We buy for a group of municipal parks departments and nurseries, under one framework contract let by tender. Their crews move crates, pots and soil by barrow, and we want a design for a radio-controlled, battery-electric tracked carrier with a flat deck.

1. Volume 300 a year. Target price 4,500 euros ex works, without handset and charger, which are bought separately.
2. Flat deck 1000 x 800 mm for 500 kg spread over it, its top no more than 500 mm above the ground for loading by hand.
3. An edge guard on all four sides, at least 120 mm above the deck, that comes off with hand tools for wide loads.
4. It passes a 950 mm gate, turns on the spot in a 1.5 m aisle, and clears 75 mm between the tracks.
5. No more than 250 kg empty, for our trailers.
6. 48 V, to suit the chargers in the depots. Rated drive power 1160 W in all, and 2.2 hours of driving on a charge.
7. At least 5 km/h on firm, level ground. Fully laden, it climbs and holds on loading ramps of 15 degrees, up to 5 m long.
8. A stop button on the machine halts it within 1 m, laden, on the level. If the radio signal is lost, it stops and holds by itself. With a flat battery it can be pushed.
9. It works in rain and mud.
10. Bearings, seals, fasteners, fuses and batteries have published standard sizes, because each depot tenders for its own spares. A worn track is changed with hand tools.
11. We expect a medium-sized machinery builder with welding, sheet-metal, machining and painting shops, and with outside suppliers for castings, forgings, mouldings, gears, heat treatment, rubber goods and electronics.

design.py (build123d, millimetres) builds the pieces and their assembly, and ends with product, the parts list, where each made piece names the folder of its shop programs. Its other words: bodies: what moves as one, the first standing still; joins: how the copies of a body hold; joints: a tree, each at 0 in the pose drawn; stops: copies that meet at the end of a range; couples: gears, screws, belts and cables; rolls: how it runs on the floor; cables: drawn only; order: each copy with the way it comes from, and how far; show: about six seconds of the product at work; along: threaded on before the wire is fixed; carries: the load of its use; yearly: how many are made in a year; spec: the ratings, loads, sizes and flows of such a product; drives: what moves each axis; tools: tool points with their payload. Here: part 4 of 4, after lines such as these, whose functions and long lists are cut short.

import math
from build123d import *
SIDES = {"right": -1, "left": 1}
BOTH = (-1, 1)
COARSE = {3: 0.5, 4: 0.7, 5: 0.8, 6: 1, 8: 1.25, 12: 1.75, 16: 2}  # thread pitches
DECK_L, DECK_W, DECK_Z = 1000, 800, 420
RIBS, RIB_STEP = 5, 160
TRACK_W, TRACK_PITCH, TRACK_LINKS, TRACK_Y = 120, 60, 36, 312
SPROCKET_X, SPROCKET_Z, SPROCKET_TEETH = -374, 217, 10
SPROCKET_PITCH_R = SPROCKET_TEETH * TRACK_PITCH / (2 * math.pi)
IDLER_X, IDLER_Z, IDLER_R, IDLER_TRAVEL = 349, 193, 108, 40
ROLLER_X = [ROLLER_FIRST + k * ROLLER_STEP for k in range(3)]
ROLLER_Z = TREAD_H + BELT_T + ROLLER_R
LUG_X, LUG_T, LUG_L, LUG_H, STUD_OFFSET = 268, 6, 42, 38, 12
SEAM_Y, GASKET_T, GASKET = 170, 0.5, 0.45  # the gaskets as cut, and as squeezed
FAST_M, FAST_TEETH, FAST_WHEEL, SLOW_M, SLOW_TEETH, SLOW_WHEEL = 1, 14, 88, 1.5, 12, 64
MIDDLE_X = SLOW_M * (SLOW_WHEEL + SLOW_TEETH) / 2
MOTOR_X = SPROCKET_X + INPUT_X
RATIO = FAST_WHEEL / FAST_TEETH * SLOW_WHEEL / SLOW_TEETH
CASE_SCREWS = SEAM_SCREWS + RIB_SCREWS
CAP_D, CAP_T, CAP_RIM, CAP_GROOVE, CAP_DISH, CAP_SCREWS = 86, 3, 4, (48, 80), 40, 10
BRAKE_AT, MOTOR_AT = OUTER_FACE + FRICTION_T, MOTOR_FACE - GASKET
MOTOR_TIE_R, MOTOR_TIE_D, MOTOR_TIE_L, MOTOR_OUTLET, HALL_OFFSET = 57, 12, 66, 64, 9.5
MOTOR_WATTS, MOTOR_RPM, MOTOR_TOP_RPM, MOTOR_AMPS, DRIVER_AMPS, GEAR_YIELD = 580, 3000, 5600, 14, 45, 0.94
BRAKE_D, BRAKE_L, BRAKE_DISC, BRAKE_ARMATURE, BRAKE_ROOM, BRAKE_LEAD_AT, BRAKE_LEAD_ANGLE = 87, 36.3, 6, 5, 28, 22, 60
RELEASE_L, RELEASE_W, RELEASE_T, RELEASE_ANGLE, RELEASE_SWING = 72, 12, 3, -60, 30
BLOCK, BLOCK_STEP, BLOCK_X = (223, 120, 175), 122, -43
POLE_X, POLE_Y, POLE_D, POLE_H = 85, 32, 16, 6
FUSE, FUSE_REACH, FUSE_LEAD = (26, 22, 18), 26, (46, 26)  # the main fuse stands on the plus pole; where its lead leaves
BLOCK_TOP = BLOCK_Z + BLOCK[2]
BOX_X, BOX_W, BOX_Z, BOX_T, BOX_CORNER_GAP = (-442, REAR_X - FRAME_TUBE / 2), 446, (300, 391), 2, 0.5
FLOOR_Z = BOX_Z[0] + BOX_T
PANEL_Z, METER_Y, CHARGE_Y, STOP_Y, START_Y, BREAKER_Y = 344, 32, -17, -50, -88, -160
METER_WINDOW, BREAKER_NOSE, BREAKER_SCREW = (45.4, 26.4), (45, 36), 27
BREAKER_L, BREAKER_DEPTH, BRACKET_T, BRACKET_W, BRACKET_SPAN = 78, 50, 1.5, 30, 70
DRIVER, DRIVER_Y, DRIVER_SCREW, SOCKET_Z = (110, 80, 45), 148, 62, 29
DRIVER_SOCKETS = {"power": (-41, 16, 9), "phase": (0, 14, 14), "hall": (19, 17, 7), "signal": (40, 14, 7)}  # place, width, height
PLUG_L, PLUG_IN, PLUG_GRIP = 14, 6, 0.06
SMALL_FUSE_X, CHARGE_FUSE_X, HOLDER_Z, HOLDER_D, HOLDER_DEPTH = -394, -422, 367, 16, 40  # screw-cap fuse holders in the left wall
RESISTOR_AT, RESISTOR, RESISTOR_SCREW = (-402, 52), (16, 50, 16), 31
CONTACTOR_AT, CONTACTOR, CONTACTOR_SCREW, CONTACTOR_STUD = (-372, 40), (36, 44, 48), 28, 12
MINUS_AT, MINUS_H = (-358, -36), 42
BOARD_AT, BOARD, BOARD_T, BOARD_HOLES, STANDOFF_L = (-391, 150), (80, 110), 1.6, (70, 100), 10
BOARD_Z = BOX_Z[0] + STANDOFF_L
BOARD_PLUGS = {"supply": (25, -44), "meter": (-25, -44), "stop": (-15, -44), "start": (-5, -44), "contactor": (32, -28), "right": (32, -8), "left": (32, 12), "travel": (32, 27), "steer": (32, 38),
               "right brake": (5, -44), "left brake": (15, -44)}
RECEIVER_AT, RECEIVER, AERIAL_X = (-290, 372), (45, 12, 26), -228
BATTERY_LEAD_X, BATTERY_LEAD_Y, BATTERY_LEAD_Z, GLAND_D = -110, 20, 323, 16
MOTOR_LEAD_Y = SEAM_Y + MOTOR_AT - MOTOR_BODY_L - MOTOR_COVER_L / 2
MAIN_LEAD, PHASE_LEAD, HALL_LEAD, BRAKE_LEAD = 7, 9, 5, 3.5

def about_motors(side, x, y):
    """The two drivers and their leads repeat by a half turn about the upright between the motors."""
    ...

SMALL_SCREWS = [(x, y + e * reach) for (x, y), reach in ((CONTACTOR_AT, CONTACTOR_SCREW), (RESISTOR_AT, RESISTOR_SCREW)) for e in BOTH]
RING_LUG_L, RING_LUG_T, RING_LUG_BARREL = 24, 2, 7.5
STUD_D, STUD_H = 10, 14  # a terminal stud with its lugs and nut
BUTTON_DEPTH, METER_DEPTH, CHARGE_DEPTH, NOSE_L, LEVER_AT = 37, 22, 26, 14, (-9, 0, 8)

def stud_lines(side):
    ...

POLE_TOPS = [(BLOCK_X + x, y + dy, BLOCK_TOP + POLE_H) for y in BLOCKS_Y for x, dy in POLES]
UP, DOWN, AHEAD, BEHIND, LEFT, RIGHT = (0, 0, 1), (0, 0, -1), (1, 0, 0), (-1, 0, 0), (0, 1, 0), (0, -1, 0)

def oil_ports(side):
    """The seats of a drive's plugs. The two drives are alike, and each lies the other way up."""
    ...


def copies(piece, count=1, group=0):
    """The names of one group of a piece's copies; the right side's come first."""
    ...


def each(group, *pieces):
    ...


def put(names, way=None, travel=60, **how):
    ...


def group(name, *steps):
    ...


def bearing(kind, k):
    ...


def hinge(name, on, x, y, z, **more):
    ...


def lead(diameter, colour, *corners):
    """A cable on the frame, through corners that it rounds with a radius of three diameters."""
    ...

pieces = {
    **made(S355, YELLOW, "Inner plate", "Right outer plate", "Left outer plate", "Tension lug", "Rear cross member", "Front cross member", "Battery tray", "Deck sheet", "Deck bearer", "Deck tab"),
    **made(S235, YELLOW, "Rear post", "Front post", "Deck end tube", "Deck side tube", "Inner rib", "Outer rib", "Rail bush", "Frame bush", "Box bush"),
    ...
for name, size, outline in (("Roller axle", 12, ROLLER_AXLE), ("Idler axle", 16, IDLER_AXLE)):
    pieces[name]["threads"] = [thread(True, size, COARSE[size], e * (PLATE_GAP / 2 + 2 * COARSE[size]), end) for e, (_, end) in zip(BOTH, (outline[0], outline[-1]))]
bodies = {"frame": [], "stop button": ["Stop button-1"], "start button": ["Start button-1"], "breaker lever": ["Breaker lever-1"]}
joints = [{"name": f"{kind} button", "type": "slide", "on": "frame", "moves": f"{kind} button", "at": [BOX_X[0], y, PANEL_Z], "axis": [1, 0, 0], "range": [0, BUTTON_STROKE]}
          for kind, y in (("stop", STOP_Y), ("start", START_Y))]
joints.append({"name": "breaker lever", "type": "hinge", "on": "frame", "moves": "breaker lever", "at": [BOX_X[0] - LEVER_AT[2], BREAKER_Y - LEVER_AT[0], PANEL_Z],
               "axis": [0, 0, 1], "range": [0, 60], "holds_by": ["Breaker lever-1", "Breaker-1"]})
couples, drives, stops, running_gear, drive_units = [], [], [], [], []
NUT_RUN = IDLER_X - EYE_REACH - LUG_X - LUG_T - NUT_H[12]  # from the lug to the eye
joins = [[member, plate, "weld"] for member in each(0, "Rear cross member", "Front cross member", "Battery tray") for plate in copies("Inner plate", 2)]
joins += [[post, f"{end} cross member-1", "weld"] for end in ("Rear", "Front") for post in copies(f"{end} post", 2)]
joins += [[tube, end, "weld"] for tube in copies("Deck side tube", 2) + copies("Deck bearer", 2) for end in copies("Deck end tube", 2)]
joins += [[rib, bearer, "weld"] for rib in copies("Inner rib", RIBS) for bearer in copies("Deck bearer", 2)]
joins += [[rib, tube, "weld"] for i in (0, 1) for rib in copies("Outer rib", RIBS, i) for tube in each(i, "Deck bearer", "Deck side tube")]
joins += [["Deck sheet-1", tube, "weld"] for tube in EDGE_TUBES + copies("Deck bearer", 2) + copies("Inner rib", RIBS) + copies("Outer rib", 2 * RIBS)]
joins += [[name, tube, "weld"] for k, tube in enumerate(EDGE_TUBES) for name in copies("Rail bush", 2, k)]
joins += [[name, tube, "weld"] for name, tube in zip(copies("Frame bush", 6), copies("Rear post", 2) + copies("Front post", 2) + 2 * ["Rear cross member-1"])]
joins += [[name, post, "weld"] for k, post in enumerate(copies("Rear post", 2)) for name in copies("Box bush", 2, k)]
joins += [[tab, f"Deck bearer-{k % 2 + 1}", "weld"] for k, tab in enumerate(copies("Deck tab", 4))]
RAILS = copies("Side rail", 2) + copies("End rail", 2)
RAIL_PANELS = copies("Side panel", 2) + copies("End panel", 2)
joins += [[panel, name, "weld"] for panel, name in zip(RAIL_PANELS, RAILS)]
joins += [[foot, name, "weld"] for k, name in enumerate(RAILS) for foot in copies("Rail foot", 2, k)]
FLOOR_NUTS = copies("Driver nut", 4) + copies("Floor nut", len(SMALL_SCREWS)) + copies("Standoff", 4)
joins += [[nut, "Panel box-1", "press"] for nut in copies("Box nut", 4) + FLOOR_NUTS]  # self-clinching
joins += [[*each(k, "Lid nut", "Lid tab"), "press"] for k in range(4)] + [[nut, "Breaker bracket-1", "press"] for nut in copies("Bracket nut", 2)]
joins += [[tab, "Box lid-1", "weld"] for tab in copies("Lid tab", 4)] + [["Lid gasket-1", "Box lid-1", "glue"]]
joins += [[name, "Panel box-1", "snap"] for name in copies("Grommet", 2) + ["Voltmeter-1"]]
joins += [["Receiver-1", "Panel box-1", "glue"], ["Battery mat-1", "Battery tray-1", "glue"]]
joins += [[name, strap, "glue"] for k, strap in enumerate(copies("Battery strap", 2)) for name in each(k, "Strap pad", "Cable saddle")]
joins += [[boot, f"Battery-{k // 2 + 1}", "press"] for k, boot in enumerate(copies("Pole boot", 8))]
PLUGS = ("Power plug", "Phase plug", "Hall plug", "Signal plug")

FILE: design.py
for i, (side, s) in enumerate(SIDES.items()):
    out, inn, y = (0, s, 0), (0, -s, 0), s * TRACK_Y
    track, outer_plate = f"Track-{i + 1}", f"{side.title()} outer plate-1"

    def one(piece):
        return f"{piece}-{i + 1}"

    # The drive: motor, two spur stages in 0.11 l of oil, up to the level plug, and brake. The motor comes off by its four bolts, with the case shut.
    middle, shims = [bearing("Intermediate", 2 * i + e) for e in (0, 1)], copies("Shim ring", 2, i)
    bodies[f"{side} sprocket"] = each(i, "Sprocket", "Sprocket key", "Sprocket washer", "Castle nut", "Split pin", "Seal sleeve", "Sleeve ring", "Output shaft", "Output gear", "Output key",
                                      "Circlip", "Neck bearing inner", "Tail bearing inner")
    bodies[f"{side} intermediate"] = each(i, "Intermediate shaft", "Intermediate gear", "Intermediate key") + shims + [rings[0] for rings in middle]
    bodies[f"{side} motor"] = each(i, "Motor rotor", "Motor key", "Input shaft", "Input bearing inner", "Brake rotor", "Brake hub", "Brake key", "Hub circlip")
    bodies[f"{side} brake lever"] = each(i, "Brake lever")
    joints += [hinge(f"{side} sprocket", "frame", SPROCKET_X, y, SPROCKET_Z), hinge(f"{side} intermediate", "frame", SPROCKET_X + MIDDLE_X, s * SEAM_Y, SPROCKET_Z),
               hinge(f"{side} motor", "frame", MOTOR_X, s * SEAM_Y, SPROCKET_Z),
               hinge(f"{side} brake lever", "frame", MOTOR_X, s * (SEAM_Y + BRAKE_AT + BRAKE_L), SPROCKET_Z, axis=out, range=[0, RELEASE_SWING], holds_by=each(i, "Brake lever", "Brake body"))]
    couples += [{"follows": f"{side} intermediate", "drive": f"{side} sprocket", "ratio": -SLOW_WHEEL / SLOW_TEETH, "between": each(i, "Intermediate shaft", "Output gear")},
                {"follows": f"{side} motor", "drive": f"{side} intermediate", "ratio": -FAST_WHEEL / FAST_TEETH, "between": each(i, "Input shaft", "Intermediate gear")}]
    rated = MOTOR_WATTS / (MOTOR_RPM * math.tau / 60) * RATIO * GEAR_YIELD
    drives.append({"joint": f"{side} sprocket", "by": each(i, "Motor stator", "Motor rotor"), "rated": round(rated), "peak": int(rated * DRIVER_AMPS / MOTOR_AMPS),
                   "speed": round(6 * MOTOR_TOP_RPM / RATIO), "brake": True})
    joins += [[one(a), one(b), "press"] for a, b in (
        ("Neck bearing inner", "Output shaft"), ("Tail bearing inner", "Output shaft"), ("Output gear", "Output shaft"), ("Intermediate gear", "Intermediate shaft"),
        ("Input bearing inner", "Input shaft"), ("Output seal", "Outer case"), ("Input seal", "Outer case"), *[(plug, "Motor driver") for plug in PLUGS])]
    joins += [[rings[0], one("Intermediate shaft"), "press"] for rings in middle] + [[dowel, one("Inner case"), "press"] for dowel in copies("Case dowel", 2, i)]
    joins += [[one("Circlip"), one("Output shaft"), "snap"], [one("Hub circlip"), one("Input shaft"), "snap"]]
    plug_steps = [[put(name, way, 25) for name in (ring, one(plug))] for ring, plug, way in zip(copies("Plug ring", 4, i), oil_ports(s), (DOWN, UP, out, out))]
    # Each shaft takes its bearings on the press, with its other end on the anvil; in the case they only slide home.
    drive_units += [
        group(f"{side} input", put(one("Input shaft")), put(bearing("Input", i), out, 50)),
        group(f"{side} motor unit", put(each(i, "Motor stator", "Motor cover", "Motor rotor", "Motor key")), put(f"@{side} input", out, 20), put(one("Motor gasket"), out, 115)),
        group(f"{side} layshaft", put(one("Intermediate shaft")), put(one("Intermediate key"), AHEAD, 15), put(one("Intermediate gear"), inn, 35), put(shims[0], inn, 20), put(middle[0], inn, 20),
              put(shims[1], out, 20), put(middle[1], out, 20)),
        group(f"{side} output", put(one("Output shaft")), put(one("Output key"), AHEAD, 15), put(one("Output gear"), inn, 70), put(one("Circlip"), inn, 50), put(bearing("Neck", i), out, 150),
              put(bearing("Tail", i), inn, 30)),
        group(f"{side} gear set", put(f"@{side} output"), put(f"@{side} layshaft", AHEAD, 60)),  # meshed from the side: the output gear lies between the layshaft's gear and bearing
        group(f"{side} drive", put(one("Inner case")), *plug_steps[0], *plug_steps[1],
              put(f"@{side} motor unit", inn, 120), put(copies("Motor screw", 4, i), inn, 85),
              put(f"@{side} gear set", path=[[0, s * 16, 0], [-11, s * 10, 0], [0, s * 100, 0]]),  # round the input shaft's bearing and collar
              put(copies("Case dowel", 2, i), out, 20),
              put(one("Case gasket"), out, 200), put(one("Outer case"), out, 200), put(copies("Case screw", len(CASE_SCREWS), i), out, 90), *plug_steps[2], *plug_steps[3],
              put(one("Cap gasket"), inn, 90), put(one("Bearing cap"), inn, 90), put(copies("Cap screw", CAP_SCREWS, i), inn, 90),
              put(one("Sleeve ring"), out, 135), put(one("Output seal"), out, 125), put(one("Seal sleeve"), out, 135), put(one("Input seal"), out, 40),
              put(one("Friction plate"), out, 30), put(one("Brake key"), AHEAD, 15), put(one("Brake hub"), out, 30), put(one("Hub circlip"), out, 10),
              put(each(i, "Brake body", "Brake rotor", "Brake lever", "Dust ring"), out, 30), put(copies("Brake screw", 3, i), out, 60))]
    # A drive goes in and out with its motor hanging down, past the other drive and under the panel box.
    swing = {"at": [SPROCKET_X, 0, SPROCKET_Z], "axis": [0, 1, 0], "angle": 90}
    running_gear += [put(f"@{side} drive", path=[[0, -s * 120, 0], [-260, 0, 0]], turn=swing), put(copies("Drive bolt", 4, i), out, 40), put(one("Sprocket key"), AHEAD, 15)]

    # Rollers. The sprocket reaches in between the first one's dishes, so the two slide on together.
    for n, x in enumerate(ROLLER_X):
        k, name = 3 * i + n, f"{side} roller {n + 1}"
        hub, rings, dishes = f"Roller hub-{k + 1}", [bearing("Roller", 2 * k + e) for e in (0, 1)], copies("Roller dish", 2, k)
        bodies[name] = [hub, *dishes, *[pair[1] for pair in rings]]
        joints.append(hinge(name, "frame", x, y, ROLLER_Z))
        couples.append({"follows": name, "drive": f"{side} sprocket", "between": [dishes[1], one("Sprocket")], "belt": track})
        joins += [[dish, hub, "weld"] for dish in dishes] + [[pair[1], hub, "press"] for pair in rings]
        running_gear += [group(name, put(hub), put(dishes[0], inn), put(dishes[1], out), put(rings[0], inn, 20), put(f"Roller distance tube-{k + 1}", out, 100), put(rings[1], out, 20),
                               put(f"Roller axle-{k + 1}", inn, 150), put(f"Roller spacer-{k + 1}", out, 35)),
                         put([f"@{name}"] + ([] if n else [one("Sprocket")]), out, 160), put(f"Roller washer-{2 * k + 1}", inn, 20), put(f"Roller nut-{2 * k + 1}", inn, 25)]
    running_gear += [put(one("Sprocket washer"), out, 30), put(one("Castle nut"), out, 30), put(one("Split pin"), BEHIND, 45)]
    lugs = copies("Tension lug", 2, i)
    joins += [[lugs[0], one("Inner plate"), "weld"], [lugs[1], outer_plate, "weld"]]
    running_gear += [group(f"{side} outer plate", put(outer_plate), put(lugs[1], out, 20)), put(f"@{side} outer plate", out, 30),
                     *[put(copies(piece, 6, i)[1::2], out, 25) for piece in ("Roller washer", "Roller nut")]]

    # The idler on its slide. Two nuts push it out; the axle nuts then clamp it to the plates.
    # Its range ends where a new track is taut; slots and studs allow 20 more for a stretched one
    rings = [bearing("Idler", 2 * i + e) for e in (0, 1)]
    eyes, studs, nuts = (copies(piece, 2, i) for piece in ("Tension eye", "Tension stud", "Tension nut"))
    bodies[f"{side} idler slide"] = [*each(i, "Idler axle", "Idler distance tube"), *eyes, *studs, *[pair[0] for pair in rings],
                                     *[name for piece in ("Idler spacer", "Idler washer", "Idler nut") for name in copies(piece, 2, i)]]
    bodies[f"{side} idler"] = [one("Idler"), *[pair[1] for pair in rings]]
    slide, backed_off = f"{side} idler slide", {f"{side} {where} tension nut": 360 * NUT_RUN / COARSE[12] for where in ("inner", "outer")}
    joints += [{"name": slide, "type": "slide", "on": "frame", "moves": slide, "at": [IDLER_X, y, IDLER_Z], "axis": AHEAD, "range": [-IDLER_TRAVEL, 0], "after": backed_off,
                "holds_by": [f"Idler washer-{2 * i + 2}", outer_plate]}, hinge(f"{side} idler", slide, IDLER_X, y, IDLER_Z)]
    stops += [{"joint": slide, "at": -IDLER_TRAVEL, "between": [one("Idler axle"), outer_plate]}]
    couples.append({"follows": f"{side} idler", "drive": f"{side} sprocket", "between": each(i, "Idler", "Sprocket"), "belt": track})
    for (name, turns), nut, line in zip(backed_off.items(), nuts, stud_lines(s)):
        bodies[name] = [nut]
        joints.append({"name": name, "type": "screw", "on": slide, "moves": name, "at": [LUG_X + LUG_T, line, IDLER_Z], "axis": AHEAD, "pitch": COARSE[12], "range": [0, turns]})
    joins += [[eye, stud, "weld"] for eye, stud in zip(eyes, studs)] + [[pair[1], one("Idler"), "press"] for pair in rings]
    running_gear += [group(f"{side} tension screw {e + 1}", put(eyes[e]), put(studs[e], BEHIND, 20), put(nuts[e], BEHIND, 130)) for e in (0, 1)]
    running_gear += [group(f"{side} idler", put(one("Idler")), put(rings[0], inn, 25), put(one("Idler distance tube"), out), put(rings[1], out, 25), put(one("Idler axle"), out, 150),
                           *[put(name, way, 80) for e, way in enumerate((inn, out)) for name in (
                               f"Idler spacer-{2 * i + e + 1}", f"Idler washer-{2 * i + e + 1}", f"@{side} tension screw {e + 1}", f"Idler nut-{2 * i + e + 1}")]),
                     put(f"@{side} idler", AHEAD, 240), put(track, in_place="wound")]  # the endless track is levered on from the side, with the idler backed off

FOOT_WAYS = [RIGHT, LEFT, BEHIND, AHEAD]
order = [
    group("chassis", put("Inner plate-1"), put(each(0, "Rear cross member", "Front cross member", "Battery tray"), LEFT, 20), put("Inner plate-2", LEFT, 20),
          put(copies("Rear post", 2) + copies("Front post", 2), UP, 20), put("Tension lug-1", LEFT, 20), put("Tension lug-3", RIGHT, 20),
          put(copies("Frame bush", 4), LEFT, 35), put(copies("Frame bush", 2, 2), UP, 35), put(copies("Box bush", 4), BEHIND, 35)),
    put("@chassis"), *drive_units, *running_gear,
    *[group(f"strap {k + 1}", put(each(k, "Battery strap")), put(each(k, "Strap pad"), DOWN, 20), put(each(k, "Cable saddle"), UP, 20)) for k in (0, 1)],
    put("Battery mat-1", UP, 280), put(copies("Battery", 4), UP, 280), put("@strap 1", UP, 130), put("@strap 2", UP, 130),
    put(copies("Long strap bolt", 2) + copies("Short strap bolt", 2), UP), put(copies("Strap nut", 4), DOWN, 20),
    put(copies("Battery lug", 7) + ["Fuse-1"], UP, 20), *[put(copies(piece, 8), UP, 20) for piece in ("Pole bolt", "Pole boot")],
    group("breaker bracket", put("Breaker bracket-1"), put(copies("Bracket nut", 2), AHEAD)),
    *[group(f"lid tab {k + 1}", put(each(k, "Lid tab")), put(each(k, "Lid nut"), way, 10)) for k, way in enumerate((AHEAD, AHEAD, BEHIND, BEHIND))],
    group("lid", put("Box lid-1"), *[put(f"@lid tab {k + 1}", DOWN, 20) for k in range(4)], put("Lid gasket-1", DOWN, 25)),
    group("panel box", put("Panel box-1"), put(copies("Box nut", 4), BEHIND, 10), put(FLOOR_NUTS, DOWN, 20),
          put(copies("Grommet", 2), UP, 20), put(copies("Gland", 2), AHEAD, 20), put(copies("Gland nut", 2), BEHIND, 15),
          put(each(0, "Breaker", "Breaker lever"), path=[[30, 0, 0], [0, 0, 80]]), put("@breaker bracket", path=[[60, 0, 0], [0, 0, 100]]), put(copies("Bracket screw", 2), BEHIND, 20),
          put("Voltmeter-1", BEHIND, 30), put("Charge socket-1", BEHIND, 40), put(each(0, "Stop switch", "Stop button"), BEHIND, 45), put(each(0, "Start switch", "Start button"), BEHIND, 45),
          put(each(0, "Charge socket nut", "Stop switch nut", "Start switch nut"), path=[[45, 0, 0], [0, 0, 80]]),
          put("Aerial-1", LEFT, 20), put("Aerial nut-1", path=[[0, -15, 0], [0, 0, 40]]), put("Receiver-1", UP, 45),
          put(copies("Motor driver", 2) + each(0, "Contactor", "Precharge resistor", "Minus terminal", "Control board"), UP, 100),
          put(copies("Driver screw", 4) + copies("Floor screw", len(SMALL_SCREWS)) + copies("Board screw", 4), UP, 105), put("Terminal bolt-1", DOWN, 20),
          put(each(0, "Small fuse", "Charge fuse"), LEFT, 45), put(each(0, "Small fuse nut", "Charge fuse nut"), path=[[0, -45, 0], [0, 0, 50]]),
          put(each(0, *PLUGS), path=[[0, 12, 0], [0, 0, 80]]), put(each(1, *PLUGS), path=[[0, -12, 0], [0, 0, 80]])),
    put("@panel box", BEHIND, 320), put(copies("Box bolt", 4), AHEAD), put(copies("Cable tie", 2), in_place="tied"),
    put("@lid", UP, 40), put(copies("Lid screw", 2), BEHIND, 20), put(copies("Lid screw", 2, 1), AHEAD, 20),
    group("deck", put("Deck end tube-1"), put(copies("Deck side tube", 2) + copies("Deck bearer", 2), AHEAD, 20), put("Deck end tube-2", AHEAD, 20),
          put(copies("Inner rib", RIBS) + copies("Outer rib", 2 * RIBS), UP, 30), put("Deck sheet-1", UP, 20), put(copies("Deck tab", 4), DOWN, 20),
          *[put(copies("Rail bush", 2, k), way, 25) for k, way in enumerate(FOOT_WAYS)]),
    put("@deck", UP), *[put(copies("Deck shim", 4)[i::2], path=[[0, 0, -28], [0, s * 220, 0]]) for i, s in enumerate(BOTH)],
    *[put(copies(piece, 4)[i::2], (0, s * e, 0), travel) for i, s in enumerate(BOTH) for piece, e, travel in (("Deck bolt", 1, 60), ("Deck nut", -1, 20))],
    *[step for k, (name, way) in enumerate(zip(RAILS, FOOT_WAYS)) for step in (
        group(f"rail {k + 1}", put(name), put(RAIL_PANELS[k], [-v for v in way], 20), put(copies("Rail foot", 2, k), DOWN, 20)), put(f"@rail {k + 1}", UP, 40), put(copies("Rail washer", 2, k), way, 20),
        put(copies("Rail bolt", 2, k), way, 50), put(copies("Rail nut", 2, k), [-v for v in way], 15))],
]

# Supply rails
#   48 V    four 12 V blocks in series (58 V on charge), 28 A rated and 60 A at the drivers' limit: a fuse of 100 A on the plus pole, and 16 mm2 to the breaker; neither pole is on the frame
#   48 V main    behind the two-pole breaker of 63 A, in 10 mm2: the contactor and the minus terminal
#   48 V switched    behind the contactor, 100 A: both drivers, by XT60 plugs and 6 mm2, which bear their 30 A limit; 100 ohm across the contactor precharge them
#   48 V charge    behind the breaker and a fuse of 10 A, in 1.5 mm2: the charge socket; the breaker is closed to charge
#   48 V small    behind the breaker and a fuse of 2.5 A, in 0.33 mm2: the control board, 1.2 A. It bears 100 V, because the motors feed it up to 80 V if the breaker opens at speed
#   48 V safe    on the board, behind the stop button's closed contact: the contactor's coil, both brakes and the gate of the drivers' enable. No motor can feed it past the button
#   5 V     the control board's step-down converter, 0.3 A: its processor and the receiver
# Loads and inputs
#   each motor    its driver, by a 3 x 4 mm2 phase cable; its Hall sensors and thermistor by a six-core cable to the same driver, which cuts back the current from 120 C
#   each brake    the control board, by a two-core cable: the two 24 V coils lie in series on the safe rail, 0.83 A, with a switch and a clamp of their own
#   each driver's speed, direction and enable    the control board, by a four-core cable
#   contactor    the board's switch for its coil, and an input for its auxiliary contact, by a four-core cable: no start with a welded contact
#   stop button    by two cores in the safe rail: without the processor it closes both brakes, disables both drivers and opens the contactor
#   start button, voltmeter    the control board, by two-core cables
#   receiver    the control board, by a three-core lead each for travel and steering; the aerial by a coaxial lead to the receiver
#   battery voltage    the control board, which slows the motors and then closes the brakes under 42 V, and when the radio is lost; over 64 V it drops contactor and brakes at once
LEAD_Y, LEAD_Z = DRIVER_Y - DRIVER[1] / 2 - PLUG_L, FLOOR_Z + SOCKET_Z
LUG_END, LUG_Z = BLOCK_X + POLE_X - RING_LUG_L, BLOCK_TOP + POLE_H + RING_LUG_BARREL / 2
POLE_LINES = [y for _, y, _ in POLE_TOPS]
CLAMP_X, CLAMP_IN, CLAMP_OUT = BOX_X[0] + 40, BREAKER_Y + BREAKER_L / 2, BREAKER_Y - BREAKER_L / 2
PLUS_Z, MINUS_Z = PANEL_Z + BREAKER_NOSE[1] / 4, PANEL_Z - BREAKER_NOSE[1] / 4
LIVE_STUD, SWITCHED_STUD = (Vector(CONTACTOR_AT[0], CONTACTOR_AT[1] + e * CONTACTOR_STUD, FLOOR_Z + CONTACTOR[2] + STUD_H / 2) for e in BOTH)
MINUS_STUD = Vector(*MINUS_AT, FLOOR_Z + MINUS_H + STUD_H / 2)
STUD_X, STUD_Y, STUD_TOP = Vector(STUD_D / 2, 0, 0), Vector(0, STUD_D / 2, 0), Vector(0, 0, STUD_H / 2)
HOLDER_Y, FEED_Z, FUSED_Z = BOX_W / 2 - HOLDER_DEPTH, HOLDER_Z - 4, HOLDER_Z + 4
MAIN_IN, MAIN_OUT = CLAMP_IN + 23, CLAMP_OUT - 18.5  # where the leads turn into the breaker's clamps
LOOM_Z = 386


def plug_end(side, socket, shift=0, back=0):
    return (*about_motors(side, DRIVER_SOCKETS[socket][0] + shift, LEAD_Y - back), LEAD_Z)


def to_board(plug, height=LOOM_Z, shift=0):
    x, y = BOARD_AT[0] + BOARD_PLUGS[plug][0] + shift, BOARD_AT[1] + BOARD_PLUGS[plug][1]
    return [(x, y, height), (x, y, BOARD_Z + BOARD_T)]


def from_panel(y, depth, height):
    return [(BOX_X[0] + depth, y, PANEL_Z), (BOX_X[0] + depth + 11, y, PANEL_Z), (BOX_X[0] + depth + 11, y, height)]


cables = [lead(MAIN_LEAD, "black", (LUG_END, a, LUG_Z), (LUG_END - 30, a, LUG_Z + 6), (LUG_END - 30, b, LUG_Z + 6), (LUG_END, b, LUG_Z)) for a, b in zip(POLE_LINES[1::2], POLE_LINES[2::2])]
cables += [
    lead(MAIN_LEAD, "red", Vector(POLE_TOPS[-1]) + (-FUSE_LEAD[0], 0, FUSE_LEAD[1]), (BATTERY_LEAD_X, POLE_LINES[-1], BATTERY_LEAD_Z), (BATTERY_LEAD_X, BATTERY_LEAD_Y, BATTERY_LEAD_Z),
         (-339, BATTERY_LEAD_Y, BATTERY_LEAD_Z), (-339, MAIN_IN, PLUS_Z), (CLAMP_X, MAIN_IN, PLUS_Z), (CLAMP_X, CLAMP_IN, PLUS_Z)),
    lead(MAIN_LEAD, "black", (LUG_END, POLE_LINES[0], LUG_Z), (BATTERY_LEAD_X, POLE_LINES[0], BATTERY_LEAD_Z), (BATTERY_LEAD_X, -BATTERY_LEAD_Y, BATTERY_LEAD_Z),
         (-328, -BATTERY_LEAD_Y, BATTERY_LEAD_Z), (-328, MAIN_IN, MINUS_Z), (CLAMP_X, MAIN_IN, MINUS_Z), (CLAMP_X, CLAMP_IN, MINUS_Z)),
    lead(6, "red", (CLAMP_X, CLAMP_OUT, PLUS_Z), (CLAMP_X, MAIN_OUT, PLUS_Z), (-365, MAIN_OUT, PLUS_Z), (-365, -150, 370), (LIVE_STUD.X, -10, 370), LIVE_STUD - STUD_Y),
    lead(6, "black", (CLAMP_X, CLAMP_OUT, MINUS_Z), (CLAMP_X, MAIN_OUT, MINUS_Z), (MINUS_STUD.X, MAIN_OUT, MINUS_Z), (MINUS_STUD.X, -125, 365), (MINUS_STUD.X, -80, 365), MINUS_STUD - STUD_Y),
    lead(5, "red", SWITCHED_STUD + STUD_X - (0, 0, 3), (-303, SWITCHED_STUD.Y, 354), (-303, -30, 354), plug_end(-1, "power", 4, 22), plug_end(-1, "power", 4)),

    lead(5, "red", SWITCHED_STUD + STUD_X + (0, 0, 3), (-335, SWITCHED_STUD.Y, 364), (-280, 10, 364), (-221, 10, 364), plug_end(1, "power", -4, 24), plug_end(1, "power", -4)),
    lead(5, "black", MINUS_STUD + STUD_X - (0, 0, 3), (-311, MINUS_STUD.Y, 347), plug_end(-1, "power", -4, 18), plug_end(-1, "power", -4)),
    lead(5, "black", MINUS_STUD + STUD_X + (0, 0, 3), (-335, MINUS_STUD.Y, 362), (-229, MINUS_STUD.Y, 362), plug_end(1, "power", 4, 40), plug_end(1, "power", 4)),
    *[lead(2.5, "red", (RESISTOR_AT[0], stud.Y + 3, FLOOR_Z + RESISTOR[2]), (RESISTOR_AT[0], stud.Y + 3, stud.Z - 4), stud - STUD_X - (0, 0, 4)) for stud in (LIVE_STUD, SWITCHED_STUD)],
    lead(2.5, "red", LIVE_STUD - STUD_X + (0, 0, 3), (-391, LIVE_STUD.Y, LIVE_STUD.Z + 3), (SMALL_FUSE_X + 3, HOLDER_Y, FEED_Z)),
    lead(2.5, "red", *[(x, y, FEED_Z) for x, y in ((SMALL_FUSE_X - 3, HOLDER_Y), (SMALL_FUSE_X - 3, HOLDER_Y - 12), (CHARGE_FUSE_X, HOLDER_Y - 12), (CHARGE_FUSE_X, HOLDER_Y))]),
    lead(1.6, "red", (SMALL_FUSE_X, HOLDER_Y, FUSED_Z), (SMALL_FUSE_X, HOLDER_Y - 20, FUSED_Z), *to_board("supply", FUSED_Z, -1.25)),
    lead(1.6, "black", MINUS_STUD + STUD_TOP, (MINUS_STUD.X, MINUS_STUD.Y, FUSED_Z + 2), *to_board("supply", FUSED_Z + 2, 1.25)),
    lead(2.5, "red", (CHARGE_FUSE_X, HOLDER_Y, FUSED_Z), (CHARGE_FUSE_X, 0, FUSED_Z), (-400, CHARGE_Y + 3, FUSED_Z), (-400, CHARGE_Y + 3, PANEL_Z), (BOX_X[0] + CHARGE_DEPTH, CHARGE_Y + 3, PANEL_Z)),
    lead(2.5, "black", (BOX_X[0] + CHARGE_DEPTH, CHARGE_Y - 3, PANEL_Z), (-398, CHARGE_Y - 3, PANEL_Z), (-380, MINUS_STUD.Y, MINUS_STUD.Z), MINUS_STUD - STUD_X),
    lead(3, "grey", *from_panel(METER_Y, METER_DEPTH, 370), *to_board("meter", 370)),
    lead(3, "grey", *from_panel(STOP_Y, BUTTON_DEPTH, 380), *to_board("stop", 380)),
    lead(3, "grey", *from_panel(START_Y, BUTTON_DEPTH, LOOM_Z), *to_board("start")),
    lead(3, "grey", (CONTACTOR_AT[0] + 10, CONTACTOR_AT[1] + CONTACTOR[1] / 2, 342), *to_board("contactor", 342)),
    lead(3, "grey", plug_end(-1, "signal"), plug_end(-1, "signal", 0, 14), (*plug_end(-1, "signal", 0, 14)[:2], LOOM_Z), *to_board("right")),
    lead(3, "grey", plug_end(1, "signal"), plug_end(1, "signal", 0, 14), (*plug_end(1, "signal", 0, 14)[:2], 376), *to_board("left", 376)),
    *[lead(2.5, "grey", (RECEIVER_AT[0] - RECEIVER[0] / 2, 215, z), (-335, 215, z), *to_board(plug, z)) for plug, z in (("travel", RECEIVER_AT[1] + 4), ("steer", RECEIVER_AT[1] - 4))],
    lead(2, "black", (RECEIVER_AT[0] + RECEIVER[0] / 2, 213, RECEIVER_AT[1]), (-255, 213, RECEIVER_AT[1]), (-243, 201, RECEIVER_AT[1]), (AERIAL_X, 201, RECEIVER_AT[1]), (AERIAL_X, BOX_W / 2 - 10, RECEIVER_AT[1])),
]
for (side, s), height in zip(SIDES.items(), (378, 381)):
    outlet, brake, up = SPROCKET_Z + MOTOR_OUTLET, Vector(MOTOR_X, s * (SEAM_Y + BRAKE_AT + BRAKE_LEAD_AT), SPROCKET_Z), Vector(AHEAD).rotate(Axis.Y, -BRAKE_LEAD_ANGLE)
    riser = brake + up * (287 - SPROCKET_Z) / up.Z
    grommet = about_motors(s, -HALL_OFFSET, MOTOR_LEAD_Y)
    cables += [
        lead(PHASE_LEAD, "black", (*about_motors(s, 0, MOTOR_LEAD_Y), outlet), (*about_motors(s, 0, MOTOR_LEAD_Y), LEAD_Z), plug_end(s, "phase")),
        lead(HALL_LEAD, "black", (*about_motors(s, HALL_OFFSET, MOTOR_LEAD_Y), outlet), (*about_motors(s, HALL_OFFSET, MOTOR_LEAD_Y), LEAD_Z), plug_end(s, "hall", 0, 10), plug_end(s, "hall")),
        lead(BRAKE_LEAD, "black", brake + up * BRAKE_D / 2, riser, (riser.X, s * 125, 287), (grommet[0], s * 85, 287), (*grommet, 287), (*grommet, height), *to_board(f"{side} brake", height)),
    ]


def tracks_run(right, left):
    """The carrier after its tracks have run that far."""
    return {"roll": (right + left) / 2, **{f"{side} sprocket": math.degrees(way / SPROCKET_PITCH_R) for side, way in zip(SIDES, (right, left))}}


PAYLOAD_KG = 500
product = {
    "name": "Remote-controlled tracked carrier",
    "yearly": 300,
    "pieces": pieces, "bodies": bodies, "joins": joins, "joints": joints, "couples": couples, "stops": stops, "drives": drives, "cables": cables, "order": order,
    "rolls": {"along": [1, 0, 0], "wheels": [[f"{side} roller 2", *copies("Roller dish", 2, 3 * i + 1)] for i, side in enumerate(SIDES)]},
    "tools": [{"on": "Deck sheet-1", "at": [0, 0, DECK_Z], "payload_kg": PAYLOAD_KG}],
    "carries": [{"on": ["Deck sheet-1"], "newtons": round(9.81 * PAYLOAD_KG)}],  # spread over the deck, on level ground
    "show": [{"move": {"start button": 3}, "seconds": 0.25}, {"move": {"start button": 0}, "seconds": 0.25},
             {"move": tracks_run(900, 900), "seconds": 2}, {"move": tracks_run(1400, 400), "seconds": 1.25}, {"move": tracks_run(900, 900), "seconds": 1.25},
             {"move": tracks_run(0, 0), "seconds": 1.5}],
    "spec": {"size": [DECK_L, DECK_W, None], "grams": 220000, "volts": 48, "watts": 2 * MOTOR_WATTS, "run_hours": 2.2},
}
